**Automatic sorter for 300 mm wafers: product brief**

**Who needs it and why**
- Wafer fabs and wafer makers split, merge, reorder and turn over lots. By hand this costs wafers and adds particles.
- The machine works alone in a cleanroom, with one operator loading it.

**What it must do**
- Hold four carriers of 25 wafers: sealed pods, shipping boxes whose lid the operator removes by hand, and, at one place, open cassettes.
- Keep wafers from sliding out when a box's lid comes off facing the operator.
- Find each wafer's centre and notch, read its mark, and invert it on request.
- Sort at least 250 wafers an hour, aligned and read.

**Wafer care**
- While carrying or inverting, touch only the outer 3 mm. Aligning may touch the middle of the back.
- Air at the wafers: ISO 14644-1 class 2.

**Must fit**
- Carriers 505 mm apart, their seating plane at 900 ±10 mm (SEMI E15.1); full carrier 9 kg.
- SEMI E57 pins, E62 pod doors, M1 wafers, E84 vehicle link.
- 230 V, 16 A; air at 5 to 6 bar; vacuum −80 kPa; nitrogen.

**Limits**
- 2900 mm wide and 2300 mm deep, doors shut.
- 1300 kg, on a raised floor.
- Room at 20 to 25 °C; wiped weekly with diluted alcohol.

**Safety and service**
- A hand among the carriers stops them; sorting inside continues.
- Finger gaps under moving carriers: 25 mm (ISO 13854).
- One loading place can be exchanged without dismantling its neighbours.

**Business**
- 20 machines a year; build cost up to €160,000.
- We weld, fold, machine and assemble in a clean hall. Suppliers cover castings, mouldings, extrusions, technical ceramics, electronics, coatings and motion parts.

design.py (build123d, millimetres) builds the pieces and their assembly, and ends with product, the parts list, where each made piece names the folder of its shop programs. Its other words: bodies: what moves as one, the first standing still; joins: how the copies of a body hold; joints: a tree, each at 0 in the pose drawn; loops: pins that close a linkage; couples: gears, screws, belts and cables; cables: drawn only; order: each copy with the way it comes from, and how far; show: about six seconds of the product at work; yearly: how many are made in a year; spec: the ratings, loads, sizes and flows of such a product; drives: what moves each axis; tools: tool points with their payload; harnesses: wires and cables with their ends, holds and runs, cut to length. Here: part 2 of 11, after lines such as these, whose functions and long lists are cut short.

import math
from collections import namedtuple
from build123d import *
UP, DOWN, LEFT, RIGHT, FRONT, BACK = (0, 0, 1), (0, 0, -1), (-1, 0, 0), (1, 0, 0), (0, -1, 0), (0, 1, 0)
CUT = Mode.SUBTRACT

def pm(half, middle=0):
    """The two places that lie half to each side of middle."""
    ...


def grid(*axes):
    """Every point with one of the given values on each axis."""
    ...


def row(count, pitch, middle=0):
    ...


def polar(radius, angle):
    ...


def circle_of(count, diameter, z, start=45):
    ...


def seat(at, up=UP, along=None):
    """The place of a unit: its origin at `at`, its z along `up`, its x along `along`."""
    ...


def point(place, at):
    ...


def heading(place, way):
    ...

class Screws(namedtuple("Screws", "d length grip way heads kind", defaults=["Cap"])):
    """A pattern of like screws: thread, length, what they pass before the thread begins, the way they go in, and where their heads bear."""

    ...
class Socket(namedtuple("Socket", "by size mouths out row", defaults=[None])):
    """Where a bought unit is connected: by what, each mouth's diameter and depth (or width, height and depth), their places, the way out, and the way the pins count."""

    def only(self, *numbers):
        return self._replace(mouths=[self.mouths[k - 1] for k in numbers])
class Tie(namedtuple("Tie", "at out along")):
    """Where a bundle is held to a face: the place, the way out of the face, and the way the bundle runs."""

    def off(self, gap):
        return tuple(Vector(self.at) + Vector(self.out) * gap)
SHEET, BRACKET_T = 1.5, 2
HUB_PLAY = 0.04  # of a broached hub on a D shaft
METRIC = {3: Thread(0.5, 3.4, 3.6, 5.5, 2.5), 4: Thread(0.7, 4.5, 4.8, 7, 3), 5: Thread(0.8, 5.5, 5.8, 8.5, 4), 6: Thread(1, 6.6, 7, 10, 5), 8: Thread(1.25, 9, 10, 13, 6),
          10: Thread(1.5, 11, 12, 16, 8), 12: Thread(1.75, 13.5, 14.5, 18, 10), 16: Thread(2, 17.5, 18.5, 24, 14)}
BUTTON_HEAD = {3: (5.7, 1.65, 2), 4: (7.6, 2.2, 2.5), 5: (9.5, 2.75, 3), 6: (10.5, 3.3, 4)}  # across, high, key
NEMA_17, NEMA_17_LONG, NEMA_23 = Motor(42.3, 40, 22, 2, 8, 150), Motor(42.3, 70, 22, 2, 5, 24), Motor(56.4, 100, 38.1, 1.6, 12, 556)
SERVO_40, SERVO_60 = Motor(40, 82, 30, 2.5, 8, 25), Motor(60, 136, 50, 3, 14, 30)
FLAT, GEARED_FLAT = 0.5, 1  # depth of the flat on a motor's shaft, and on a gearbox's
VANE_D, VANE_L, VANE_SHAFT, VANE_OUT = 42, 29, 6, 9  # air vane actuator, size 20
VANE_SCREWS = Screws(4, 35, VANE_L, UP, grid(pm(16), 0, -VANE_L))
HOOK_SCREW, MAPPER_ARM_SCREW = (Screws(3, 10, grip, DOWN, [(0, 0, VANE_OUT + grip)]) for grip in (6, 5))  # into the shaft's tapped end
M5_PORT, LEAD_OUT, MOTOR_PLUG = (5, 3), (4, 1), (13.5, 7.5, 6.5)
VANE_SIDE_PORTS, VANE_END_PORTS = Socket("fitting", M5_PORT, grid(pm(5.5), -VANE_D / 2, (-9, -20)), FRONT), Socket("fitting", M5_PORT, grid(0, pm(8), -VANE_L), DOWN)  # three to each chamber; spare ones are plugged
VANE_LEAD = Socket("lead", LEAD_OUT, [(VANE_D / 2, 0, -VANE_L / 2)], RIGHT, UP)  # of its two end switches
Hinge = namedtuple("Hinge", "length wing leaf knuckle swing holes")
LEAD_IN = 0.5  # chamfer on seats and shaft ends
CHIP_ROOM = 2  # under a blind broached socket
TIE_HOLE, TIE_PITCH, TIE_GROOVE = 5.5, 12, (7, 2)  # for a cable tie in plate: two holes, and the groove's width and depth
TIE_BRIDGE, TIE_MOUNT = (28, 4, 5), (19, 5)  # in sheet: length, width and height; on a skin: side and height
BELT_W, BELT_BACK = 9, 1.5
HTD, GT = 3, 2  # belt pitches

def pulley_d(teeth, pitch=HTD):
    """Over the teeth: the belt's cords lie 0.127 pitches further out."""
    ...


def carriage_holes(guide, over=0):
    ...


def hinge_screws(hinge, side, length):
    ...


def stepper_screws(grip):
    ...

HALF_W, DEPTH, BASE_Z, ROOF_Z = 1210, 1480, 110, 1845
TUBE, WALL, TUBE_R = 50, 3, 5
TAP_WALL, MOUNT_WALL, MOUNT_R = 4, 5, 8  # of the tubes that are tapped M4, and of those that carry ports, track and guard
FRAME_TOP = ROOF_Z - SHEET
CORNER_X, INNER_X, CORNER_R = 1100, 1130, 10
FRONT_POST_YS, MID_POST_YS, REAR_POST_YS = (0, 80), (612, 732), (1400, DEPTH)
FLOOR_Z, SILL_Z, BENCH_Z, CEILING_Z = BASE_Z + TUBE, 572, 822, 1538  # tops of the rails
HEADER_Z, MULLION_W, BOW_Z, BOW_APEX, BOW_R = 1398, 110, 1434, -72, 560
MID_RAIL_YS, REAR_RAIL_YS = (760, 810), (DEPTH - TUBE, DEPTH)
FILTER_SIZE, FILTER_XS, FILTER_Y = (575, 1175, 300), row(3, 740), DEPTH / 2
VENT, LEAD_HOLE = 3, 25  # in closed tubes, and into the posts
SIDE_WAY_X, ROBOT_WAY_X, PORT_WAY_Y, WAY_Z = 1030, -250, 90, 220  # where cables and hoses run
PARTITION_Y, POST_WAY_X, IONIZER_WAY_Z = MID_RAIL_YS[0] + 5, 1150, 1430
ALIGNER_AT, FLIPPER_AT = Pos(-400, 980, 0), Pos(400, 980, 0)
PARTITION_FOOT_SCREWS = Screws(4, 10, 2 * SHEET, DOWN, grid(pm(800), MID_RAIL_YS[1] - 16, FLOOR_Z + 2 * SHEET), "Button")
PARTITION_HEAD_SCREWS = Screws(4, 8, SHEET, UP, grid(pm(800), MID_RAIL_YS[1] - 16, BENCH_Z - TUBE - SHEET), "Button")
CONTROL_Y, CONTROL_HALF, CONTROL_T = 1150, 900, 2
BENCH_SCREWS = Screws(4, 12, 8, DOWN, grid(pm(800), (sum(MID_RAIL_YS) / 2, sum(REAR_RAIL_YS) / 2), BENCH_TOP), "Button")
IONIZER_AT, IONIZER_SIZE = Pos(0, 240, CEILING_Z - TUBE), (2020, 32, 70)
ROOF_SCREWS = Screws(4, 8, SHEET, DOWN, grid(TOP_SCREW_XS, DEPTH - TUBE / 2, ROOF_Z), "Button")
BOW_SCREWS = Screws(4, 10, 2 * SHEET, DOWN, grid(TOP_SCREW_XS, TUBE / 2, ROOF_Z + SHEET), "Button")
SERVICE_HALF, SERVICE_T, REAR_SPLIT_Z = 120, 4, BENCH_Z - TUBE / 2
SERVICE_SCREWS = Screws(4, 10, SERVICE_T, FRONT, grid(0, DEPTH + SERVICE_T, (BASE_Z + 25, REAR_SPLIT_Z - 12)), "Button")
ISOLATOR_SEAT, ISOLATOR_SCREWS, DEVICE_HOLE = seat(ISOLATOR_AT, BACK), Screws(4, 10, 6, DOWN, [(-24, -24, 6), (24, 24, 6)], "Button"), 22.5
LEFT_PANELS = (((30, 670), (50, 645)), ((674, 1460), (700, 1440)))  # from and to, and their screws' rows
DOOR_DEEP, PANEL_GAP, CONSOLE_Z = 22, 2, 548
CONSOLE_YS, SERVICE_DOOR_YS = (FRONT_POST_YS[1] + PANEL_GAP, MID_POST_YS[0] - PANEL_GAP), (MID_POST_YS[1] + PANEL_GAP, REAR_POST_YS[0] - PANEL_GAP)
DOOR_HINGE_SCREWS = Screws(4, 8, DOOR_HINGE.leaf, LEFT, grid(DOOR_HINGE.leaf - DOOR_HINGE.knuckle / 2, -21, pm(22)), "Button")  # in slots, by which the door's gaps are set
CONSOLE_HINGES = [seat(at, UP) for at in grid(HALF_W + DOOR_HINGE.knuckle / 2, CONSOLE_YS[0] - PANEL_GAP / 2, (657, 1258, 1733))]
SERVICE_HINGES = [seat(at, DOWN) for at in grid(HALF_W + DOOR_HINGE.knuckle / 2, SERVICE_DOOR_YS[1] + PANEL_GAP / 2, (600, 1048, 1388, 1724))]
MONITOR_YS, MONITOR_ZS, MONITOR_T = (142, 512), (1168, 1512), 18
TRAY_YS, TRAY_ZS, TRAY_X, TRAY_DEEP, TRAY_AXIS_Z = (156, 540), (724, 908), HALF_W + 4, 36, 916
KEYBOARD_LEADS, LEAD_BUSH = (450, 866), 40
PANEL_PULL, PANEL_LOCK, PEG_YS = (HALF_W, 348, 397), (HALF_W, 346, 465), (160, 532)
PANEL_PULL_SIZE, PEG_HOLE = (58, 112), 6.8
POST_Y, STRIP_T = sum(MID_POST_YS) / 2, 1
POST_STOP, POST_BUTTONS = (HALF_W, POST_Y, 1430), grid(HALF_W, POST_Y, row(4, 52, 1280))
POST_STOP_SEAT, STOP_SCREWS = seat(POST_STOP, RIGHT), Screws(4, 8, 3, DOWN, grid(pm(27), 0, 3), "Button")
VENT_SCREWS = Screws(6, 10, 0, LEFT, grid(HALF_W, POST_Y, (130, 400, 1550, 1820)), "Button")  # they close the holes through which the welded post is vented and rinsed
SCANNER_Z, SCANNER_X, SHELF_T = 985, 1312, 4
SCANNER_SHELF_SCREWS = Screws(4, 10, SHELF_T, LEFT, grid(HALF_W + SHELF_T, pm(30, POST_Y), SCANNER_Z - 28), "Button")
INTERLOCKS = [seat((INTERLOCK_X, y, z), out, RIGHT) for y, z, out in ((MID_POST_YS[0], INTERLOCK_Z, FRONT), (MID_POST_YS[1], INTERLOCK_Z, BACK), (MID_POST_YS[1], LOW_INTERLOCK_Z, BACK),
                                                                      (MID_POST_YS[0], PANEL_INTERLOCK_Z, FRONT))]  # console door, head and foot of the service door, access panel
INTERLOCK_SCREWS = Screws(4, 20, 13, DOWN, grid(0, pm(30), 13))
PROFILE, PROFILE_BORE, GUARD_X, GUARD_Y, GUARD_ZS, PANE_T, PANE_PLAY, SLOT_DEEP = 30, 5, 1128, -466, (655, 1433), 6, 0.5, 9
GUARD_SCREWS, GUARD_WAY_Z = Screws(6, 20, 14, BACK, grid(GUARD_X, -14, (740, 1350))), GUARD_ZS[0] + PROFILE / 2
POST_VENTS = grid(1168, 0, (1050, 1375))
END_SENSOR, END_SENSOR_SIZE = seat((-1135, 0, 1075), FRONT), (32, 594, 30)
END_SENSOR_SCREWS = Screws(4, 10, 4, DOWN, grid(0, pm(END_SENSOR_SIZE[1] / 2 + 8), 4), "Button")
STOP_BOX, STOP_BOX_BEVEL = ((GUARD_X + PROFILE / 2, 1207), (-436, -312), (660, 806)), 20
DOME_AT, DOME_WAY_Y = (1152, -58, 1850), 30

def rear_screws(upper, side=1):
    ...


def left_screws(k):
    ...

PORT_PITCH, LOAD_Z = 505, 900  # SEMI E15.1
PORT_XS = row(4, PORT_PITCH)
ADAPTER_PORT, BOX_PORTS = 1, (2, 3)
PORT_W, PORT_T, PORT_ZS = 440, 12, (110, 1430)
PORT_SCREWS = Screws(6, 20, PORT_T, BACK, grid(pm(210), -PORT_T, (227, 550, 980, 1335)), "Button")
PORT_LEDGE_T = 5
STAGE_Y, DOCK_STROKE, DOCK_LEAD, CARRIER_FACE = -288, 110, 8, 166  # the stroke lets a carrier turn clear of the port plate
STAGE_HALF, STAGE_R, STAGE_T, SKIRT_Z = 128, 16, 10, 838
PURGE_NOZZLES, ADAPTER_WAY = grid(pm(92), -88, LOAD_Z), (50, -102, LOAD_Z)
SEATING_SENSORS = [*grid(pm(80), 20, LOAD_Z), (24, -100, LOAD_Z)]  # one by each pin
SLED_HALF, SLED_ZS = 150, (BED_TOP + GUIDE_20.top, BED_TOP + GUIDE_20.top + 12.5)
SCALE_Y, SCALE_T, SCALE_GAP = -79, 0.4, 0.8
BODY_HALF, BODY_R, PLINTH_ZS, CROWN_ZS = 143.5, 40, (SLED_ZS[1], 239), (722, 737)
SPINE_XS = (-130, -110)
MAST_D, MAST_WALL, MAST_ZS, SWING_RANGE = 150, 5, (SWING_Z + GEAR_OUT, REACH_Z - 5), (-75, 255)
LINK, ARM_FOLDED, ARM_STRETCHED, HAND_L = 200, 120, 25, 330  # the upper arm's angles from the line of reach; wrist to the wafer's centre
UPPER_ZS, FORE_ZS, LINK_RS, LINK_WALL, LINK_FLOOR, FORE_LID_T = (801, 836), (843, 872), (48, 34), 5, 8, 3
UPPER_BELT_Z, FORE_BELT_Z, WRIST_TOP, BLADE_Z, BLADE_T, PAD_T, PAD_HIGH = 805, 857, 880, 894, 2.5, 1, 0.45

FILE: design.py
BLADE_SCREWS = Screws(4, 16, 5 + BLADE_T, DOWN, grid((52, 88), pm(18), BLADE_Z + BLADE_T + 5), "Button")
WAFER_D, WAFER_T = 300, 0.775  # SEMI M1
TINE_Y, TINE_W, PAD_D = 60, 30, 12  # the pads touch only the wafer's outer 2 mm
PAD_STOP = (7.5, 5.7, 0.5)  # foot, top and height of their cones, which take a wafer from 1.2 along or 2.9 aside and seat it within 0.3 and 0.7
HAND_PORT, HAND_CUPS = (70, 0), [(HAND_L - 70, 0), (HAND_L + 45, -TINE_Y), (HAND_L + 45, TINE_Y)]
SWIRL_D, SWIRL_ASIDE, JET_W, JET_L, CHANNEL_W, CHANNEL_DEEP = 18, 8.4, 1, 12, 4, 0.7  # each jet enters its cup beside the wall
HAND_PADS = grid(pm(math.sqrt((WAFER_D / 2 - 2 + PAD_D / 2) ** 2 - TINE_Y ** 2), HAND_L), pm(TINE_Y), BLADE_Z + BLADE_T + PAD_HIGH - PAD_T)
GLUE_LINE = 0.1  # under the pads, which are bonded face down on a flat jig
ELBOW_SEAT, ELBOW_FLANGE, POST_D, POST_SEAT, WRIST_NOSE, WRIST_SPIGOT = 24, 56, 16, 15, 12, 41
POST_BORE, WRIST_BORE, HAND_PORT_D, SPIGOT_PLAY = 8.8, 6, 3.4, 0.04
ELBOW_BUSH = (18, 25)  # outside and length: it centres the post in the elbow shaft and takes the wrist belt's pull
WRIST_PRESS = 0.05  # of the wrist post in the forearm
POST_SET_SCREW = Screws(4, 8, 0, (*polar(-1, ARM_FOLDED), 0), [(*polar(POST_SEAT / 2 + 8, ARM_FOLDED), BELT_W / 2 + 1)], "Set")  # loosened, it lets the hand be aimed or the pulley come off
WRIST_ZS = (FORE_ZS[0] + LINK_FLOOR + 2, WRIST_TOP - 1)  # over its two bearings
IDLER_D, IDLER_FOOT, IDLER_AT, IDLER_TAKE_UP = 16, 6, (115, 19), 3  # its place is measured from the large pulley
UPPER_IDLER, FORE_IDLER = seat((*IDLER_AT, UPPER_BELT_Z + BELT_W + IDLER_FOOT), DOWN), Pos(LINK - IDLER_AT[0], -IDLER_AT[1], FORE_BELT_Z - IDLER_FOOT)
IDLER_SCREW = Screws(4, 12, 3.5, UP, [(0, 0, -3.5)])
AIRWAY, FORE_AIR_Z, HAND_AIR_Z = 2.5, FORE_ZS[0] + 4.5, BLADE_Z - 4.5  # drilled ways that feed the hand through elbow and wrist
CORD, SEAL_GROOVE, SEAL_PLAY = 1, (1.3, 0.75), 0.2  # O-rings; width and depth of their grooves; play in their bores
ELBOW_SEAL_ZS, WRIST_SEAL_Z = pm(3, FORE_AIR_Z), WRIST_TOP + 5.5
CLIP_GROOVE, CLIP_T = 23.9, 1.2  # DIN 471 for a shaft of 25
G_EIGHTH = (9.728, 0.907)  # pipe thread G1/8
FORE_PLUG, HAND_PLUG = Screws(3, 5, 0, RIGHT, [(-LINK_RS[1], 0, FORE_AIR_Z)], "Set"), Screws(3, 5, 0, LEFT, [(100, 0, HAND_AIR_Z)], "Set")  # with sealant
CABLE_OUT, CABLE_TUBE = (8, 1), (15, 18.6, -58)  # the reducers' tubes: bore, outside, lower end
HAND_HOSE = 3  # it bears 600 degrees of twist a metre; the swing gives it 530, the reach 560
COIL_LEAD, SCALE_LEAD = Socket("lead", CABLE_OUT, [(-50, 38.5, 207)], BACK, RIGHT), Socket("lead", (5, 1), [(-20, SCALE_Y, 204)], LEFT, BACK)
MOTOR_HOOD = (17, 10, 10)  # round a servo motor's socket
LIFT_SOCKET, ARM_SOCKET = Socket("Micro-Fit 2x5", (16.5, *MOTOR_PLUG[1:]), [(10, SERVO_60.side / 2 + 4.5, -78)], UP, RIGHT), Socket("Micro-Fit 2x4", MOTOR_PLUG, [(-SERVO_40.side / 2 - 4.5, 0, -14)], DOWN, BACK)
FAN_SOCKET, ELBOW_PORT = Socket("JST PH 2", (6.4, 5, 5), [(0, 0, 0)], DOWN, RIGHT), Socket("fitting", (HAND_HOSE, 19), [(-19, 0, 11)], LEFT)
PLINTH_TIES = [Tie((x, y, PLINTH_ZS[1]), UP, along) for x, y, along in ((-15, 52, RIGHT), (90, 0, FRONT), (90, -70, FRONT))]
SLED_TIES = [Tie((x, y, SLED_ZS[0]), DOWN, FRONT) for x, y in ((-58, 135), (-58, 85), (-85, -10))]
LID_TIE = Tie((134, -14, UPPER_ZS[0] - 4), DOWN, RIGHT)
SPINE_TIES = [Tie((SPINE_XS[1], y, z), RIGHT, UP) for y, z in ((45, 385), (45, 500), (118, 500))]
STRIP_AT = (SPINE_XS[1] + 7, 45, 442)


def mast_screw(angle, z):
    return Screws(4, 12, MAST_WALL, (*polar(-1, angle), 0), [(*polar(MAST_D / 2, angle), z)], "Button")


def body_cover_screws():
    return Screws(3, 8, SHEET, BACK, grid(0, -BODY_HALF - SHEET, (sum(PLINTH_ZS) / 2, sum(CROWN_ZS) / 2)), "Button")


# ---- Aligner and flipper. Origins on the floor under the wafer's centre
ALIGNER_TOP, CHUCK_Z, CHUCK_D, CHUCK_SEAT, CHUCK_DEEP, CHUCK_BORE = 950, 1000, 56, NEMA_17.shaft + 0.02, 25.5, 3
CHUCK_FLAT_Z = 20  # over the motor's face
CHUCK_MOTOR, CHUCK_STEPPER = Pos(0, 0, ALIGNER_TOP - 8), NEMA_17._replace(length=62)
CHUCK_SET_SCREW = Screws(4, 8, 0, LEFT, [(NEMA_17.shaft / 2 - FLAT + 8, 0, CHUCK_FLAT_Z)], "Set").on(CHUCK_MOTOR)
EDGE_SENSOR_SCREWS = Screws(4, 16, 8, DOWN, grid((-48, 8), 172, ALIGNER_TOP + 8))
ALIGNER_HALF, ALIGNER_WALL = 55, 4
READER_X, READER_Y, READER_ZS = ALIGNER_HALF + 28, 120, (CHUCK_Z - 130, CHUCK_Z - 40)  # it looks up at the mark on the wafer's back, at R 146 (SEMI T7)
READER_SCREWS = Screws(4, 10, ALIGNER_WALL, RIGHT, grid(ALIGNER_HALF - ALIGNER_WALL, pm(20, READER_Y), READER_ZS[0] + 20))
FLIP_Z, FLIP_COLUMN_Y, FLIP_TABLE_Y, GRIPPER_Y, JAW_STROKE = 1050, 272, 220, 185, 10
FLIP_ACTUATOR_SCREWS = Screws(5, 20, 14, FRONT, grid(pm(22), FLIP_COLUMN_Y + 14, FLIP_Z))
GRIPPER_SCREWS = Screws(4, 40, FLIP_TABLE_Y - GRIPPER_Y, BACK, grid(0, GRIPPER_Y, pm(14, FLIP_Z)))
JAW_ZS, JAW_GROOVE, FINGER_X, FINGER_W, PAD_THREAD = (FLIP_Z - 13, FLIP_Z - 5), 1, 16, 14, 4
FINGER_PLAY = 0.3  # in the jaw's groove; the jaw is set against a wafer before its screws are tightened
GRIPPER_HALF = FINGER_X + FINGER_W / 2 + JAW_STROKE + 3
JAW_SCREWS = Screws(3, 12, 6, UP, grid(FINGER_X, (166, 176), JAW_ZS[0] + JAW_GROOVE))
JAW_OVERTRAVEL = 1  # the jaws meet the smallest wafer before their stroke ends
JAW_PADS = [(x - JAW_OVERTRAVEL, y, JAW_ZS[1]) for x, y in (polar(WAFER_D / 2 + 4, angle) for angle in (-25, 40))]

# ---- Control bay
CONTROL_FACE, DIN_Z, DIN_L = CONTROL_Y + CONTROL_T, 690, 950
DIN_RAIL = seat((175, CONTROL_FACE, DIN_Z), BACK, LEFT)
DIN_SCREWS = Screws(4, 8, 1, DOWN, grid(row(6, (DIN_L - 30) / 5), 0, 1), "Button")
DIN_DEVICES = {"Circuit breaker": ((36, 85, 70), (-415, -375, -335)), "Contactor": ((45, 77, 86), (-280, -230)), "Safety relay": ((45, 99, 114), (-180,)),
               "Power supply": ((110, 125, 150), (-99,)), "Controller": ((130, 100, 75), (25,)), "Terminal row": ((350, 60, 48), (278,))}  # width, height, depth; places on the rail
DRIVE_SEATS = [seat((x, CONTROL_FACE, 400), BACK, LEFT) for x in row(4, 80, 480)]
DRIVE_SCREWS = Screws(4, 10, 4, DOWN, grid(0, pm(85), 4))
COMPUTER_SEAT, MANIFOLD_SEAT, *REGULATOR_SEATS = (seat((x, CONTROL_FACE, 400), BACK, LEFT) for x in (120, -450, -680, -820))  # regulators for air and nitrogen
COMPUTER_SCREWS, MANIFOLD_SCREWS, REGULATOR_SCREWS = (Screws(4, 10, 4, DOWN, grid(pm(half), 0, 4)) for half in (140, 90, 38))
DUCT_Z, DUCT_SIZE = 565, (1300, 40, 60)
DUCT_SEAT = seat((100, CONTROL_FACE, DUCT_Z), BACK, LEFT)
PLATE_EARTH = seat((740, CONTROL_FACE, DIN_Z), BACK, LEFT)
FRAME_EARTH, SITE_EARTH = (seat((x, REAR_RAIL_YS[0], REAR_SPLIT_Z), FRONT, LEFT) for x in pm(40))  # each stud takes one conductor
DUCT_SCREWS = Screws(4, 8, 2, DOWN, grid(pm(DUCT_SIZE[0] / 2 - 250), 0, 2), "Button")
DEVICE_SCREWS = [DIN_SCREWS.on(DIN_RAIL), DRIVE_SCREWS.on(*DRIVE_SEATS), COMPUTER_SCREWS.on(COMPUTER_SEAT), MANIFOLD_SCREWS.on(MANIFOLD_SEAT), REGULATOR_SCREWS.on(*REGULATOR_SEATS), DUCT_SCREWS.on(DUCT_SEAT)]
CONTROL_WAYS = [(ROBOT_WAY_X, CONTROL_FACE, WAY_Z), (-400, CONTROL_FACE, 720)]
DRIVE_TIES, RIGHT_TIES = grid([*row(4, -80, 400), *row(3, -140)], CONTROL_FACE, 245), grid(row(6, 150, 465), CONTROL_FACE, 195)
LEFT_TIES, FEED_TIES, FLIPPER_TIES = grid((-640, -820), CONTROL_FACE, DUCT_Z), grid(row(4, 150, 385), CONTROL_FACE, 775), grid(row(4, 180, -20), CONTROL_FACE, 800)
FILTER_TIE = (840, CONTROL_FACE, DUCT_Z)
CONTROL_TIES = [*DRIVE_TIES, *RIGHT_TIES, *LEFT_TIES, *FEED_TIES, *FLIPPER_TIES, FILTER_TIE]
TERMINALS = {"Circuit breaker": (2, 1), "Contactor": (4, 2), "Safety relay": (9, 8), "Power supply": (8, 1), "Controller": (16, 3), "Terminal row": (56, 1)}  # side by side, tiers
DRIVE_SIZE, COMPUTER_SIZE, MANIFOLD_SIZE, REGULATOR_SIZE = (45, 152, 135), (260, 200, 85), (160, 80, 30), (54, 50, 66)
RJ45, USB_A, HDMI, M8, M12 = ("RJ45", (12, 7.5, 13.5)), ("USB-A", (13, 6, 12.5)), ("HDMI", (15, 6, 9.5)), ("M8 4", (8, 7.5)), ("M12 4", (8, 9.5))
LOOP_THROUGH, TWO_POLE = ("pluggable 5.08 6", (31, 9, 8.5)), ("pluggable 5.08 2", (11, 9, 8.5))
DRIVE_MAINS = Socket(*LOOP_THROUGH, [(0, DRIVE_SIZE[1] / 2, 35)], BACK, UP)
DRIVE_MOTOR, DRIVE_SCALE = (Socket(*kind, [(0, -DRIVE_SIZE[1] / 2, z)], FRONT, UP) for kind, z in ((LOOP_THROUGH, 30), (("pluggable 3.81 6", (24.5, 11.5, 6.5)), 65)))
DRIVE_BUS = Socket(*M8, grid(0, (45, -45), DRIVE_SIZE[2]), UP, RIGHT)  # in and out, with the logic's supply
CONTROLLER_BUS, CONTROLLER_LAN = (Socket(*kind, [(x, 0, DIN_DEVICES["Controller"][0][2])], UP, RIGHT) for kind, x in ((M8, -45), (RJ45, -15)))
COMPUTER_PORTS = [Socket(*kind, [(x, -COMPUTER_SIZE[1] / 2, 50)], FRONT, RIGHT) for kind, x in zip((RJ45, USB_A, USB_A, HDMI), row(4, 35))]
COMPUTER_SUPPLY, COMPUTER_POE = (Socket(*kind, [(COMPUTER_SIZE[0] / 2, y, 35)], RIGHT, BACK) for kind, y in ((TWO_POLE, 70), (RJ45, 35)))
COMPUTER_LAN = Socket(*RJ45, [(-COMPUTER_SIZE[0] / 2, 60, 55)], LEFT, BACK)
MANIFOLD_TOP, MANIFOLD_BOTTOM = Socket("fitting", (6, 8), grid(row(8, 18), MANIFOLD_SIZE[1] / 2, 20), BACK), Socket("fitting", (6, 8), [(-63, -MANIFOLD_SIZE[1] / 2, 20)], FRONT)
MANIFOLD_INLETS, MANIFOLD_SOCKET = Socket("fitting", (8, 10), grid(MANIFOLD_SIZE[0] / 2, row(3, 24), 20), RIGHT), Socket(*M12, [(-MANIFOLD_SIZE[0] / 2, 24, 19)], LEFT, BACK)
EXHAUST_VALVE = ((-20, 40), (-95, -MANIFOLD_SIZE[1] / 2), (0, 50))  # flanged under the manifold
EXHAUST_SOCKET = Socket(*M8, [(EXHAUST_VALVE[0][0], -75, 42)], LEFT, BACK)
REGULATOR_IN, REGULATOR_OUT = (Socket("fitting", (8, 4), [(side * REGULATOR_SIZE[0] / 2, 0, 36)], (side, 0, 0)) for side in (1, -1))
BULKHEAD_PORT, EARTH_RING = Socket("fitting", None, [(0, 0, -24)], DOWN), Socket("ring M6", None, [(0, 0, 3)], BACK, UP)
ISOLATOR_TERMINALS = Socket("ferrule", (3, 8), grid(pm(4), pm(4), -60), DOWN)
FILTER_SOCKET = Socket(*LOOP_THROUGH, [(0, FILTER_SIZE[1] / 2, 50)], BACK, RIGHT)
FILTER_HOLES = grid(INNER_X, sum(REAR_POST_YS) / 2, (DIN_Z, CEILING_Z + 80))
MONITOR_PORTS = [Socket(*kind, [(HALF_W, y, MONITOR_ZS[0] + 50)], LEFT, BACK) for kind, y in zip((TWO_POLE, HDMI, ("USB-B", (8.5, 7.8, 9.5)), USB_A, USB_A), row(5, 28, sum(MONITOR_YS) / 2))]
KEYBOARD_LEAD, TRACKBALL_LEAD = (Socket("lead", LEAD_OUT, [(TRAY_X, y, KEYBOARD_LEADS[1])], LEFT, BACK) for y in pm(10, KEYBOARD_LEADS[0]))
LOCK_SOCKET, CRADLE_SOCKET = Socket("M8 5", M8[1], [(0, 0, 0)], DOWN, RIGHT), Socket(*RJ45, [(0, 0, 0)], DOWN, BACK)
STOP_TERMINALS, TOWER_TERMINALS = Socket("ferrule", (3, 8), circle_of(4, 12, -45), DOWN), Socket("spring", (1.5, 8), circle_of(5, 6, 0), DOWN)
STATION_TERMINALS, AREA_SOCKET = Socket("screw", (1.5, 8), grid(pm(1.25, STOP_BOX[0][0] + 4), STOP_BOX[1][1], pm(1.25, GUARD_WAY_Z)), BACK), Socket("M8 8", M8[1], [(1068, -450, 778)], DOWN, RIGHT)
CAMERA_SOCKET, IONIZER_SOCKET = Socket(*RJ45, [(0, DOME_WAY_Y - DOME_AT[1], ROOF_Z - 20 - DOME_AT[2])], DOWN, RIGHT), Socket(*M8, [(-IONIZER_SIZE[0] / 2, 0, -45)], LEFT, BACK)
END_SOCKET = Socket(*M8, [(0, 200, 0)], DOWN, RIGHT)
CHUCK_SOCKET, CHUCK_UNION = Socket("Micro-Fit 2x4", MOTOR_PLUG, [(0, NEMA_17.side / 2, -45)], BACK, RIGHT), Socket("fitting", None, [(0, 0, -CHUCK_STEPPER.length)], DOWN)
EDGE_SOCKET, READER_SOCKET = Socket(*M8, [(-20, 145, ALIGNER_TOP)], DOWN, RIGHT), Socket(*RJ45, [(READER_X, READER_Y, READER_ZS[0])], DOWN, RIGHT)
BENCH_WAYS = [point(ALIGNER_AT, (0, 100, BENCH_Z)), point(FLIPPER_AT, (0, 385, BENCH_Z)), point(ALIGNER_AT, (READER_X, READER_Y, BENCH_Z))]
FLIP_PORTS, GRIP_PORT = Socket("fitting", M5_PORT, grid(46, FLIP_COLUMN_Y - 15, pm(8, FLIP_Z)), RIGHT), Socket("fitting", M5_PORT, [(0, FLIP_COLUMN_Y, FLIP_Z)], BACK)
FLIP_SOCKET = Socket("M8 5", M8[1], [(-46, FLIP_COLUMN_Y - 15, FLIP_Z)], LEFT, BACK)
COLUMN_TIE, HINGE_TIES = Tie((0, FLIP_COLUMN_Y + 14, 960), BACK, UP), [Tie((CORNER_X + 20, FRONT_POST_YS[1], z), BACK, UP) for z in (440, 620)]
KEYBOARD_MOUNTS = [seat(at, LEFT) for at in grid(HALF_W - SHEET, pm(11, 470), 1080)]
DOOR_TIE = Tie((HALF_W - DOOR_DEEP, CONSOLE_YS[0] + SHEET / 2, 1060), (-0.6, 0.8, 0), UP)


def terminals(device, side=-1):
    """A rail device's terminals on its lower face, or with side 1 on its upper one: column by column, each from the plate outward."""
    (wide, high, _), (count, tiers) = DIN_DEVICES[device][0], TERMINALS[device]
    return Socket("ferrule", (3, 8), grid(row(count, wide / count), side * high / 2, [20 + 10 * k for k in range(tiers)]), (0, side, 0))


# ---- Carriers and the hooded adapter for open cassettes of 300 mm wafers. Origin as for the stage
CARRIER_UNDER, CARRIER_FLOOR, CARRIER_TOP, CARRIER_HALF, CARRIER_BACK = LOAD_Z + 3, LOAD_Z + 20, LOAD_Z + 312, 168, -157
SLOT_COUNT, SLOT_PITCH, FIRST_SLOT_Z, GROOVE_APEX = 25, 10, LOAD_Z + 44, 14.5  # SEMI M31 and E57
GROOVE_FROM, GROOVE_L = 0.72, 52  # the grooves also take the inner set of pins, at 0.8 of the radius
ADAPTER_HALF, ADAPTER_TOP, COLLAR_YS, COLLAR_TOP, COLLAR_T, COLLAR_R = 167, 928, (100, CARRIER_FACE - 1), 1205, 3, 4
HOOD_HINGE, HOOD_YS, HOOD_T, HOOD_CORNER, HOOD_GAP = Hinge(240, 24, 3, 12, 90, 200), (-160, 86), 2, 70, 10  # turned and fully tilted, the hood stays 4 off the port door
HOOD_SEAT = seat((0, 93, COLLAR_TOP + HOOD_HINGE.knuckle / 2), RIGHT, UP)
HOOD_KNOB, HOOD_TOP_T, HOOD_R, HOOD_HEEL = (0, HOOD_YS[0], 954), 3, 3, 50
HOOD_ZS, RIM_T, RIM_PROUD, HOOD_PANE_T = (ADAPTER_TOP + HOOD_GAP, COLLAR_TOP - HOOD_TOP_T), 5, 6, 3
RIM_FRONT_W = 6  # under the first wafer the hand's tips stay 4 off it
HOOD_MARGIN, HOOD_BELT_Z, HOOD_BELT_W, HOOD_MULLION_Y, HOOD_MULLION_W = 14, 1031, 22, -8, 12  # the frame round and between the side windows
PANE_CLEAT, PANE_CLEAT_YS = (10, 30, 20), (-66, 50)
ADAPTER_FRONT, HOOD_LOCK_SIZE, ARMATURE_HALF, ARMATURE_T = -STAGE_HALF - 4, (120, 40, 24), 25, 3
KNOB_SEAT = seat((0, HOOD_YS[0] - ARMATURE_T, HOOD_KNOB[2]), FRONT)
KNOB_SCREW = Screws(6, 16, HOOD_T + ARMATURE_T, UP, [(0, 0, -HOOD_T - ARMATURE_T)], "Button")
HOOD_LOCK_SCREWS = Screws(4, 40, 32, BACK, grid(pm(32), ADAPTER_FRONT - 32, ADAPTER_TOP - HOOD_LOCK_SIZE[2] / 2))
HOOD_LOCK_SOCKET = Socket("JST GH 5", (8, 4.8, 3.5), [(ADAPTER_WAY[0], ADAPTER_FRONT, CARRIER_UNDER + 8)], BACK, RIGHT)
ADAPTER_SCREWS = Screws(4, 25, 16, DOWN, [(x, y, LOAD_Z + 16) for x, y in ((-110, 45), (110, 45), (-26, -104))])  # one beside each pin: the adapter is a guard, and stays on its stage
GUTTER_YS, GUTTER_UNDER, HOOD_BAR_YS, HOOD_BAR_T = (82, 118), COLLAR_TOP - 9, (60, 81), 4
COLLAR_HINGE_SCREWS, HOOD_HINGE_SCREWS = (hinge_screws(HOOD_HINGE, side, length)._replace(grip=HOOD_HINGE.leaf + t).on(HOOD_SEAT) for side, length, t in ((-1, 12, COLLAR_T), (1, 10, HOOD_TOP_T)))
NEST_HALF, NEST_YS, NEST_DEEP, NEST_R = 120.2, (-70.2, 100.2), 6, 7  # for a cassette's foot of 240 x 170, whose first wafer then lies as a pod's does
H_BAR_Y, H_BAR_SLOT = -20, (200, 8.2, 3)
FRONT_GUIDE_X = 94  # under the first wafer the hand's tines pass between the front pair, 5 clear
GUIDE_BLOCKS = [Pos(*at) for at in grid(pm(NEST_HALF + 20), 50, ADAPTER_TOP)] + [seat(at, UP, BACK) for at in grid(pm(FRONT_GUIDE_X), NEST_YS[0] - 20, ADAPTER_TOP)]  # their flanks lead the foot in
GUIDE_BLOCK_SCREW = Screws(5, 16, 6, DOWN, [(0, 0, 6)])
DECK_UNDER, CORE_HALF, CORE_REAR = ADAPTER_TOP - 8, STAGE_HALF + 2, 42  # the base overhangs its core at the sides and front
PIER_SIZE, PIER_X, PIER_YS, FRONT_PIER = (25, 30, 30), 150, (-100, 24), (100, -147)
CRADLE_ZS, CRADLE_INNER, CRADLE_YS, ADAPTER_FOOT_Z = (DECK_UNDER - PIER_SIZE[2] - 8, DECK_UNDER - PIER_SIZE[2]), STAGE_HALF + 5, (-190, 60), 858  # at full tilt all stay 25 over the pedestal
SIDE_PIERS = [seat((side * PIER_X, y, 0), UP, (side, 0, 0)) for side in (-1, 1) for y in PIER_YS]
FRONT_PIERS = [seat(at, UP, FRONT) for at in grid(pm(FRONT_PIER[0]), FRONT_PIER[1], 0)]
SIDE_PIER_SCREW, FRONT_PIER_SCREW = (Screws(4, length, DECK_UNDER + 3 - z, DOWN, [(0, 0, DECK_UNDER + 3)]) for length, z in zip((50, 40), CRADLE_ZS))
CASSETTE_SENSOR_Y, CASSETTE_SENSOR_SIZE, LENS_X, LEAD_WAY_TOP = -37, (26, 34, 24), 5, CARRIER_UNDER + 14
CASSETTE_SENSORS = [seat((side * PIER_X, CASSETTE_SENSOR_Y, DECK_UNDER), UP, (side, 0, 0)) for side in (1, -1)]  # they look up at the cassette's side walls
CASSETTE_SENSOR_SCREWS = Screws(3, 10, 4, DOWN, grid(-6, pm(11), 4))
CASSETTE_SENSOR_SOCKET = Socket("JST GH 3", (5.5, 4.8, 3.5), [(-CASSETTE_SENSOR_SIZE[0] / 2, 0, -10)], LEFT, BACK)
STOP_T, STOP_YS, STOP_TOP = 10, (104, 158), 978  # inside each leg of the collar; the wafers pass 4 clear
CASSETTE_STOPS = [Pos(x, 0, 0) for x in pm(ADAPTER_HALF - COLLAR_T - STOP_T / 2)]
STAY_ENDS = ((62, 916), (116, 1120))
STAY_SCREWS = Screws(3, 6, COLLAR_T, RIGHT, [(-ADAPTER_HALF - COLLAR_T, y, z) for y, z in STAY_ENDS], "Button")


def collar_screws(side):
    return Screws(4, 12, COLLAR_T, (-side, 0, 0), grid(side * ADAPTER_HALF, pm(20, sum(COLLAR_YS) / 2), ADAPTER_TOP - 9), "Button")


def cassette_stop_screw(side):
    return Screws(4, 12, COLLAR_T, (-side, 0, 0), [(side * ADAPTER_HALF, sum(STOP_YS) / 2, STOP_TOP - 22)], "Button")


def pane_screws(side):
    grip = HOOD_T + HOOD_PANE_T
    return Screws(3, 10, grip, (side, 0, 0), grid(side * (ADAPTER_HALF - grip), PANE_CLEAT_YS, HOOD_BELT_Z), "Button")


def seating_sensors(n):
    """On the adapter's stage one sees the adapter, and the other two inputs serve its cassette sensors."""
    return SEATING_SENSORS[:1] if n == ADAPTER_PORT else SEATING_SENSORS


# ---- Features
SKETCH_PLANES = {"X": (Plane.YZ, RIGHT), "Y": (Plane.XZ, BACK), "Z": (Plane.XY, UP)}


def outline(corners):
    """A sketch face through corners (u, v) or (u, v, radius); a negative radius is a chamfer."""
    spots, stations = [Vector(*c[:2]) for c in corners], []
    for k, corner in enumerate(corners):
        here = spots[k]
        if len(corner) < 3 or not corner[2]:
            stations.append([here])
            continue
        back, on = (spots[k - 1] - here).normalized(), (spots[(k + 1) % len(spots)] - here).normalized()
        if corner[2] < 0:
            stations.append([here - back * corner[2], here - on * corner[2]])
            continue
        half = math.acos(back.dot(on)) / 2
        leg, rise = corner[2] / math.tan(half), corner[2] / math.sin(half) - corner[2]
        stations.append([here + back * leg, here + (back + on).normalized() * rise, here + on * leg])
    edges = []
    for station, following in zip(stations, stations[1:] + stations[:1]):
        if len(station) > 1:
            edges.append(Edge.make_three_point_arc(*station) if len(station) == 3 else Edge.make_line(*station))
        if (following[0] - station[-1]).length > 1e-6:
            edges.append(Edge.make_line(station[-1], following[0]))
    return Face(Wire(edges))


def rect(us, vs, radius=0):
    return [(us[0], vs[0], radius), (us[1], vs[0], radius), (us[1], vs[1], radius), (us[0], vs[1], radius)]


def hexagon(flats):
    return [polar(flats / math.sqrt(3), 60 * k) for k in range(6)]


def folded(line, t=SHEET, radius=None):
    """The section of a bent sheet: one face follows line, and the metal lies to its left. A third number is that bend's own inner radius."""
    spots, inners = [Vector(*p[:2]) for p in line], [p[2] if len(p) > 2 else radius or t for p in line]
    ways = [(b - a).normalized() for a, b in zip(spots, spots[1:])]
    near, far = [], []
    for spot, inner, before, after in zip(spots, inners, ways[:1] + ways, ways + ways[-1:]):
        turn = before.cross(after).Z
        across = spot + Vector(0, 0, 1).cross(before + after) * (t / (1 + before.dot(after)))
        radii = (0, 0) if abs(turn) < 1e-6 else (inner + t, inner) if turn > 0 else (inner, inner + t)
        near.append((spot.X, spot.Y, radii[0]))
        far.append((across.X, across.Y, radii[1]))
    return near + far[::-1]


def taut(wheels):
    """The face that a taut cord closes round wheels (u, v, radius), taken anticlockwise; one of negative radius presses on it from outside."""
    pairs = list(zip(wheels, wheels[1:] + wheels[:1]))
    leaves = [math.degrees(math.atan2(b[1] - a[1], b[0] - a[0]) - math.acos((a[2] - b[2]) / math.dist(a[:2], b[:2]))) for a, b in pairs]

    def rim(wheel, angle):
        return Vector(*wheel[:2]) + Vector(*polar(wheel[2], angle))

    edges = []
    for (wheel, following), arrive, leave in zip(pairs, leaves[-1:] + leaves, leaves):
        wrap = (leave - arrive) % math.copysign(360, wheel[2])
        edges += [Edge.make_three_point_arc(*(rim(wheel, arrive + wrap * k / 2) for k in range(3))), Edge.make_line(rim(wheel, leave), rim(following, leave))]
    return Face(Wire(edges))


def two_rounds(first, second, apart):
    return taut([(0, 0, first), (apart, 0, second)])


def pad(axis, sketch, span, mode=Mode.ADD):
    """Extrudes a sketch over span along an axis; its u and v are y, z for X; x, z for Y; x, y for Z."""
    plane, way = SKETCH_PLANES[axis]
    face = sketch if isinstance(sketch, Face) else outline(sketch)
    extrude(face.moved(Pos(Vector(way) * min(span)) * plane.location), abs(span[1] - span[0]), dir=way, mode=mode)


def block(xs, ys, zs, mode=Mode.ADD):
    pad("Z", rect(xs, ys), zs, mode)


def boss(d, length, places, way=UP, mode=Mode.ADD):
    with Locations(*[seat(at, way) for at in places]):
        Cylinder(d / 2, length, align=(Align.CENTER, Align.CENTER, Align.MIN), mode=mode)


def bore(d, length, places, way=UP):
    boss(d, length, places, way, CUT)


def seat_bore(d, length, places, way=UP):
    """A bore with a lead-in at its mouth."""
    bore(d, length, places, way)
    with Locations(*[seat(at, way) for at in places]):
        Cone(d / 2 + LEAD_IN, d / 2 - LEAD_IN, 2 * LEAD_IN, align=(Align.CENTER, Align.CENTER, Align.MIN), mode=CUT)


def slots(d, length, places, way, along, play):
    """Holes drawn out by play to both sides."""
    extrude([outline(rect(pm(d / 2 + play), pm(d / 2), d / 2)).moved(seat(at, way, along)) for at in places], length, dir=way, mode=CUT)


def disc(d, zs, mode=Mode.ADD):
    boss(d, zs[1] - zs[0], [(0, 0, zs[0])], UP, mode)


def turned(profile, mode=Mode.ADD):
    """Revolves a sketch of (radius, z) corners about z."""
    revolve(outline(profile).moved(Plane.XZ.location), Axis.Z, mode=mode)


def clearance_holes(screws, sunk=0):
    bore(METRIC[screws.d].clear, screws.grip, screws.heads, screws.way)
    if sunk:
        bore(METRIC[screws.d].head + 1, sunk, screws.heads, tuple(-v for v in screws.way))


def coarse_holes(screws):
    """ISO 273, coarse: they take up the tolerance of the welded frame."""
    bore(METRIC[screws.d].coarse, screws.grip, screws.heads, screws.way)


def slotted_holes(screws, along, play, sunk=0):
    slots(METRIC[screws.d].clear, screws.grip, screws.heads, screws.way, along, play)
    if sunk:
        slots(METRIC[screws.d].head + 1, sunk, screws.heads, tuple(-v for v in screws.way), along, play)


def tapped_holes(screws, through=0):
    """Blind holes are tapped 1.5 pitches past the tip and drilled 2 further."""
    pitch = METRIC[screws.d].pitch
    depth = through or screws.length - screws.grip + 1.5 * pitch
    bore(screws.d, depth, screws.mouths, screws.way)
    if not through:
        bore(screws.d - pitch, depth + 2 * pitch, screws.mouths, screws.way)


def collars(d, high, t, places, way):
    """Holes with their rims drawn up from this face of the sheet."""
    boss(d + t, high, places, way)
    bore(d, high + t, [Vector(at) - Vector(way) * t for at in places], way)


def tie_bridges(t, places, way, along):
    """Strips lanced up from this face of the sheet; the cables lie along them."""
    long, wide, high = TIE_BRIDGE
    lap = t / 2 * math.tan(math.radians(22.5))
    top, underside = ([(-half, v), (high - half, v + high), (half - high, v + high), (half, v)] for half, v in ((long / 2 + lap, 0), (long / 2 - lap, -t)))
    strip = top + [(top[-1][0], -t), *underside[::-1], (top[0][0], -t)]
    sides = [seat(at, way, along) * Plane.XZ.offset(-wide / 2).location for at in places]
    for sketch, mode in ((rect(pm(long / 2), (-t, 0)), CUT), (strip, Mode.ADD)):
        extrude([outline(sketch).moved(side) for side in sides], wide, dir=Vector(along).cross(Vector(way)), mode=mode)


def tie_holes(t, *ties, sunk=False):
    """sunk: a groove in the far face takes the strap."""
    for tie in ties:
        across = Vector(tie.along).cross(Vector(tie.out))
        bore(TIE_HOLE, t, [Vector(tie.at) + across * u for u in pm(TIE_PITCH / 2)], tuple(-v for v in tie.out))
        if sunk:
            slots(*TIE_GROOVE, [tie.off(-t)], tie.out, across, TIE_PITCH / 2)


def sockets(*all_of_them):
    for socket in all_of_them:
        *across, deep = socket.size
        if len(across) == 1:
            bore(*socket.size, socket.mouths, tuple(-v for v in socket.out))
        else:
            with Locations(*[seat(at, socket.out, socket.row) for at in socket.mouths]):
                Box(*across, deep, align=(Align.CENTER, Align.CENTER, Align.MAX), mode=CUT)


def seal_groove(d, z):
    wide, deep = SEAL_GROOVE
    turned(rect((d / 2 - deep, d), pm(wide / 2, z)), CUT)


def belt_grooves(teeth, pitch=HTD):
    """Round-bottomed, for a toothed belt."""
    root, half = pulley_d(teeth, pitch) / 2 - 0.4 * pitch, 0.3 * pitch
    groove = [(root, -half, half - 0.05), (root + pitch, -half, 0), (root + pitch, half, 0), (root, half, half - 0.05)]
    return [[(c * u - s * v, s * u + c * v, r) for u, v, r in groove] for c, s, _ in circle_of(teeth, 2, 0, 0)]


def belt_teeth(teeth, zs, pitch=HTD):
    extrude([outline(groove).moved(Pos(0, 0, zs[0])) for groove in belt_grooves(teeth, pitch)], zs[1] - zs[0], dir=UP, mode=CUT)


# ---- Standard parts and bought units that several modules use
def make_screw(kind, d, length):
    with BuildPart() as screw:
        disc(d, (-length, 0))
        if kind == "Cap":
            top, key = d, METRIC[d].key
            disc(METRIC[d].head, (0, top))
        elif kind == "Button":
            across, top, key = BUTTON_HEAD[d]
            turned([(0, 0), (across / 2, 0), (across / 2, 0.2 * top), (0.38 * across, 0.7 * top), (0.65 * key, top), (0, top)])
        else:
            top, key = 0, d / 2
        pad("Z", hexagon(key), (top - 0.4 * d, top), CUT)
    return screw.part


def rail_section(guide, play=0):
    w, n, h = guide.width / 2 + play, guide.waist / 2 + play, guide.high
    side = [(w, 0), (w, 0.45 * h), (n, 0.58 * h), (n, 0.68 * h), (w, 0.8 * h), (w, h + play)]
    return side + [(-u, v) for u, v in side[::-1]]


def guide_rail(guide, length, screws):
    with BuildPart() as rail:
        pad("X", rail_section(guide), pm(length / 2))
        bore(guide.hole, screws.grip, screws.heads, DOWN)
        bore(guide.head, guide.sink, screws.heads)
    return rail.part


def guide_carriage(guide):
    with BuildPart() as carriage:
        block(pm(guide.steel_l / 2), pm(guide.block_w / 2), (guide.gap, guide.top))
        block(pm(guide.block_l / 2), pm(guide.block_w / 2 - 0.5), (guide.gap, guide.top - 1))  # end caps with their wipers
        pad("X", rail_section(guide, 0.05), pm(guide.block_l / 2), CUT)
        bore(guide.thread, guide.deep, carriage_holes(guide), DOWN)
    return carriage.part


def ring(inside, outside, width):
    with BuildPart() as part:
        disc(outside, (0, width))
        disc(inside, (0, width), CUT)
    return part.part


def inner_ring(bearing):
    return ring(bearing.bore, bearing.split, bearing.width)


def outer_ring(bearing):
    return ring(bearing.split + 0.1, bearing.outside, bearing.width)


def motor_case(motor, socket, screws=None, taps=stepper_screws(0)):
    """Flange face on z = 0, body below. With screws they pass its flange from behind; without, the flange is tapped."""
    with BuildPart() as case:
        block(pm(motor.side / 2), pm(motor.side / 2), (-motor.length, 0))
        chamfer(case.edges().filter_by(Axis.Z), 2 if screws else 4.5)
        disc(motor.pilot, (0, motor.boss))
        disc(motor.shaft + 0.1, (-30, motor.boss), CUT)
        with Locations(seat(*socket.mouths, socket.out, socket.row)):
            Box(*MOTOR_HOOD, align=(Align.CENTER, Align.CENTER, Align.MAX))
        sockets(socket)
        if screws:
            clearance_holes(screws)
            for x, y, z in screws.heads:
                block(pm(screws.d + 1.5, x), pm(screws.d + 1.5, y), (-motor.length, z), CUT)
        else:
            tapped_holes(taps, taps.length - taps.grip + 0.5)
    return case.part

def motor_shaft(d, out, flat=0, inside=29.9, deep=FLAT):
    with BuildPart() as shaft:
        disc(d, (-inside, out))
        if flat:
            block((d / 2 - deep, d), pm(d), (out - flat, out), CUT)
    return shaft.part


def stock_pulley(d, hole, hub):
    """Flanged, with a hub for a set screw; the belt runs from z = 1."""
    with BuildPart() as pulley:
        turned([(hole / 2, 0), (d / 2 + 2, 0), (d / 2 + 2, 0.7), (d / 2, 0.7), (d / 2, 10.3), (d / 2 + 2, 10.3), (d / 2 + 2, 11), (hub / 2, 11), (hub / 2, 16), (hole / 2, 16)])
        bore(3, hub, [(0, 0, 13.5)], RIGHT)
    return pulley.part


def pulley_screw(hole):
    return Screws(3, 5, 0, LEFT, [(hole / 2 - FLAT + 5, 0, 13.5)], "Set")


def toothed_belt(first, second, apart, *idlers):
    """Round two pulleys of these diameters, with idlers (u, v, diameter) on its back; its teeth are left out"""
    with BuildPart() as belt:
        for more, mode in ((BELT_BACK, Mode.ADD), (0, CUT)):
            wheels = [(0, 0, first / 2 + more), (apart, 0, second / 2 + more)] + [(u, v, more - BELT_BACK - d / 2) for u, v, d in idlers]
            pad("Z", taut(wheels), (0, BELT_W), mode)
    return belt.part


def o_ring(inside):
    with BuildPart() as seal:
        Torus((inside + CORD) / 2, CORD / 2)
    return seal.part


def make_vane_case():
    with BuildPart() as case:
        disc(VANE_D, (-VANE_L, 0))
        block(pm(10), (-VANE_D / 2, 0), (-VANE_L, -2))
        disc(VANE_SHAFT + 0.1, (-25, 0), CUT)
        clearance_holes(VANE_SCREWS)
        sockets(VANE_SIDE_PORTS, VANE_END_PORTS, VANE_LEAD)
    return case.part


def make_vane_shaft():
    with BuildPart() as shaft:
        add(motor_shaft(VANE_SHAFT, VANE_OUT, VANE_OUT - 0.5, 24.9))
        tapped_holes(MAPPER_ARM_SCREW)
    return shaft.part


def d_socket(d, deep):
    """A broached seat for a D shaft; the flat carries the torque."""
    r = (d + HUB_PLAY) / 2
    flat = r - deep
    first, second = ((flat, v) for v in pm(math.sqrt(r * r - flat * flat)))
    return Face(Wire([Edge.make_line(first, second), Edge.make_three_point_arc(second, (-r, 0), first)]))


def vane_socket():
    return d_socket(VANE_SHAFT, FLAT)


def vane_seat():
    """A blind socket in a hub, which stays 1 off the actuator's case when the shaft's end meets its floor."""
    pad("Z", vane_socket(), (1, VANE_OUT), CUT)
    disc(VANE_SHAFT - 2 * FLAT, (1, VANE_OUT + CHIP_ROOM), CUT)


def hinge_leaf(hinge, moving):
    """Half a stop hinge about z. Its leaves lie on x = -knuckle / 2, the fixed one toward -y; a dog on the fixed knuckle ends the swing."""
    r, half, side = hinge.knuckle / 2, hinge.length / 2, 1 if moving else -1
    with BuildPart() as leaf:
        own = (0, half) if moving else (-half, 0)
        disc(hinge.knuckle, own)
        block((-r, hinge.leaf - r), (0, side * (r + 1)), own)
        pad("X", rect(sorted((side * (r + 0.5), side * hinge.wing)), pm(half), 1), (-r, hinge.leaf - r))
        if moving:
            disc(r + 0.1, (0, half - 2), CUT)
            pad("Z", [(0, 0)] + [polar(2 * r, -60 + (60 + hinge.swing) * k / 4) for k in range(5)], (0, 4.2), CUT)
        else:
            disc(r, (0, half - 3))
            revolve(outline(rect((0, r), (0, 4))).moved(Rot(0, 0, -60) * Plane.XZ.location), Axis.Z, 60)
        if hinge.holes:
            clearance_holes(hinge_screws(hinge, side, 6))
    return leaf.part


def lugged_case(wide, high, deep, screws):
    x, y, _ = screws.heads[-1]
    pad("Z", rect(pm(wide / 2), pm(high / 2), 3), (0, deep))
    pad("Z", rect(pm(max(x + 8, 16)), pm(max(y + 8, 16)), 3), (0, screws.grip))
    clearance_holes(screws)


def snap_barrel(barrel, wall, deep):
    """The barrel of a snap-in button, with its barb behind a panel of that wall."""
    r = barrel / 2
    turned([(0, -deep), (r - 0.05, -deep), (r - 0.05, -wall - 4), (r + 0.4, -wall - 0.05), (r - 0.05, -wall - 0.05), (r - 0.05, 0), (0, 0)])


def button_head(head):
    turned([(0, 0), (head / 2, 0), (head / 2, 2.5), (head / 2 - 2.5, 3.5), (head / 2 - 2.5, 6, 1), (0, 6)])


def flush_latch(wide, high):
    """Snap-in slide latch; its rim lies on z = 0, and its cut-out is 6 smaller each way."""
    with BuildPart() as latch:
        pad("Z", rect(pm(wide / 2), pm(high / 2), 3), (0, 2))
        block(pm(wide / 2 - 3.05), pm(high / 2 - 3.05), (-13, 0))
        for side in (-1, 1):
            pad("Y", [(side * (wide / 2 - 3.05), -SHEET - 0.05), (side * (wide / 2 - 2.5), -SHEET - 0.05), (side * (wide / 2 - 3.05), -7)], pm(high / 4))
        pad("Z", rect(pm(wide / 2 - 5), pm(high / 2 - 5), 2), (-11, 2), CUT)
        block((4, 10), pm(high / 2 - 5), (-11, 1.5))  # finger bar
    return latch.part


# ---- Frame
def box_tube(axis, us, vs, span, radius=TUBE_R, wall=WALL):
    pad(axis, rect(us, vs, radius), span)
    pad(axis, rect((us[0] + wall, us[1] - wall), (vs[0] + wall, vs[1] - wall), radius - wall), span, CUT)


def under(top):
    return (top - TUBE, top)


def make_right_corner_post():
    with BuildPart() as post:
        box_tube("Z", (CORNER_X, HALF_W), FRONT_POST_YS, (BASE_Z, FRAME_TOP), CORNER_R, MOUNT_WALL)
        tapped_holes(GUARD_SCREWS, MOUNT_WALL)
        tapped_holes(DOOR_HINGE_SCREWS.on(*CONSOLE_HINGES), MOUNT_WALL)
        bore(LEAD_HOLE, MOUNT_WALL, [(POST_WAY_X, FRONT_POST_YS[1], WAY_Z)], FRONT)  # leads of camera and guard
        bore(LEAD_HOLE, MOUNT_WALL, [(GUARD_X, 0, GUARD_WAY_Z)], BACK)
        bore(16, MOUNT_WALL, POST_VENTS, BACK)
        tie_holes(MOUNT_WALL, *HINGE_TIES)
    return post.part


def left_post(inner, ys, lead_zs=(), radius=TUBE_R):
    with BuildPart() as post:
        box_tube("Z", (-HALF_W, -inner), ys, (BASE_Z, FRAME_TOP), radius, TAP_WALL)
        for k in range(len(LEFT_PANELS)):
            tapped_holes(left_screws(k), TAP_WALL)
        for z in lead_zs:  # leads of tower and ionizer
            bore(LEAD_HOLE, TAP_WALL, [(-POST_WAY_X, ys[1], z)], FRONT)
    return post.part


def make_left_corner_post():
    with BuildPart() as post:
        add(left_post(CORNER_X, FRONT_POST_YS, (WAY_Z, IONIZER_WAY_Z), CORNER_R))
        bore(14, TAP_WALL, [point(END_SENSOR, *END_SOCKET.mouths)], BACK)
        tapped_holes(END_SENSOR_SCREWS.on(END_SENSOR), TAP_WALL)
    return post.part


def make_left_middle_post():
    return left_post(INNER_X, MID_POST_YS)


def make_left_rear_post():
    return left_post(INNER_X, REAR_POST_YS)


def make_button_post():
    with BuildPart() as post:
        box_tube("Z", (INNER_X, HALF_W), MID_POST_YS, (BASE_Z, FRAME_TOP), wall=TAP_WALL)
        bore(DEVICE_HOLE, TAP_WALL, [POST_STOP], LEFT)
        bore(16, TAP_WALL, POST_BUTTONS, LEFT)
        bore(LEAD_HOLE, TAP_WALL, grid(INNER_X, POST_Y, (WAY_Z + 100, POST_STOP[2])), RIGHT)  # leads of buttons, scanner and door locks
        bore(20, TAP_WALL, [(HALF_W, POST_Y, SCANNER_Z - 28)], LEFT)
        for place in INTERLOCKS:
            bore(14, TAP_WALL, [place.position], heading(place, DOWN))
        for screws in (VENT_SCREWS, SCANNER_SHELF_SCREWS, STOP_SCREWS.on(POST_STOP_SEAT), *(INTERLOCK_SCREWS.on(place) for place in INTERLOCKS)):
            tapped_holes(screws, TAP_WALL)
    return post.part


def make_right_rear_post():
    with BuildPart() as post:
        box_tube("Z", (INNER_X, HALF_W), REAR_POST_YS, (BASE_Z, FRAME_TOP), TUBE_R, TAP_WALL)
        tapped_holes(DOOR_HINGE_SCREWS.on(*SERVICE_HINGES), TAP_WALL)
        bore(LEAD_HOLE, TAP_WALL, FILTER_HOLES, RIGHT)  # the fan filters' cable
    return post.part


def long_rail(ys, zs, half, *patterns):
    wall = TAP_WALL if patterns else WALL
    with BuildPart() as rail:
        box_tube("X", ys, zs, pm(half), wall=wall)
        bore(VENT, wall, [(half - 200, sum(ys) / 2, zs[0])])
        for screws in patterns:
            tapped_holes(screws, wall)
    return rail.part


def make_front_base_rail():
    return long_rail((0, TUBE), under(FLOOR_Z), CORNER_X)


def make_port_ledge():
    """A port stands on this and on its own foot while its screws go in or come out; it also sets the ports to one height"""
    with BuildPart() as ledge:
        pad("Z", rect(pm(PORT_XS[-1] + PORT_W / 2), (-PORT_T - 10, 18), 3), (BASE_Z - PORT_LEDGE_T, BASE_Z))
    return ledge.part


def make_header():
    return long_rail((0, TUBE), (HEADER_Z, CEILING_Z), CORNER_X)


def make_front_top_rail():
    return long_rail((0, TUBE), under(FRAME_TOP), CORNER_X, BOW_SCREWS)


def make_middle_base_rail():
    return long_rail(MID_RAIL_YS, under(FLOOR_Z), INNER_X, PARTITION_FOOT_SCREWS)


def make_middle_bench_rail():
    return long_rail(MID_RAIL_YS, under(BENCH_Z), INNER_X, PARTITION_HEAD_SCREWS, BENCH_SCREWS)


def make_rear_base_rail():
    return long_rail(REAR_RAIL_YS, under(FLOOR_Z), INNER_X, rear_screws(False), rear_screws(False, -1), SERVICE_SCREWS)


def make_rear_bench_rail():
    return long_rail(REAR_RAIL_YS, under(BENCH_Z), INNER_X, *(rear_screws(upper, side) for upper in (False, True) for side in (-1, 1)), SERVICE_SCREWS, BENCH_SCREWS)


def make_rear_ceiling_rail():
    return long_rail(REAR_RAIL_YS, under(CEILING_Z), INNER_X)


def make_rear_top_rail():
    return long_rail(REAR_RAIL_YS, under(FRAME_TOP), INNER_X, rear_screws(True), rear_screws(True, -1), ROOF_SCREWS)


def make_mullion():
    with BuildPart() as mullion:
        box_tube("Z", pm(MULLION_W / 2), (0, TUBE), (FLOOR_Z, HEADER_Z), MOUNT_R, MOUNT_WALL)
        bore(VENT, MOUNT_WALL, [(0, TUBE, FLOOR_Z + 30)], FRONT)
        tapped_holes(PORT_SCREWS.on(*[Pos(x, 0, 0) for x in pm(PORT_PITCH / 2)]), MOUNT_WALL)
    return mullion.part


def cross_rail(ys, radius=TUBE_R, wall=WALL):
    """A rail along y with its top on z = 0."""
    box_tube("Y", pm(TUBE / 2), under(0), ys, radius, wall)
    bore(VENT, wall, [(0, ys[0] + 40, -TUBE)])


def make_front_side_rail():
    with BuildPart() as rail:
        cross_rail((FRONT_POST_YS[1], MID_POST_YS[0]))
    return rail.part


def make_peg_rail():
    with BuildPart() as rail:
        cross_rail((FRONT_POST_YS[1], MID_POST_YS[0]))
        bore(PEG_HOLE, WALL, grid(TUBE / 2, PEG_YS[0], -TUBE / 2), LEFT)
    return rail.part
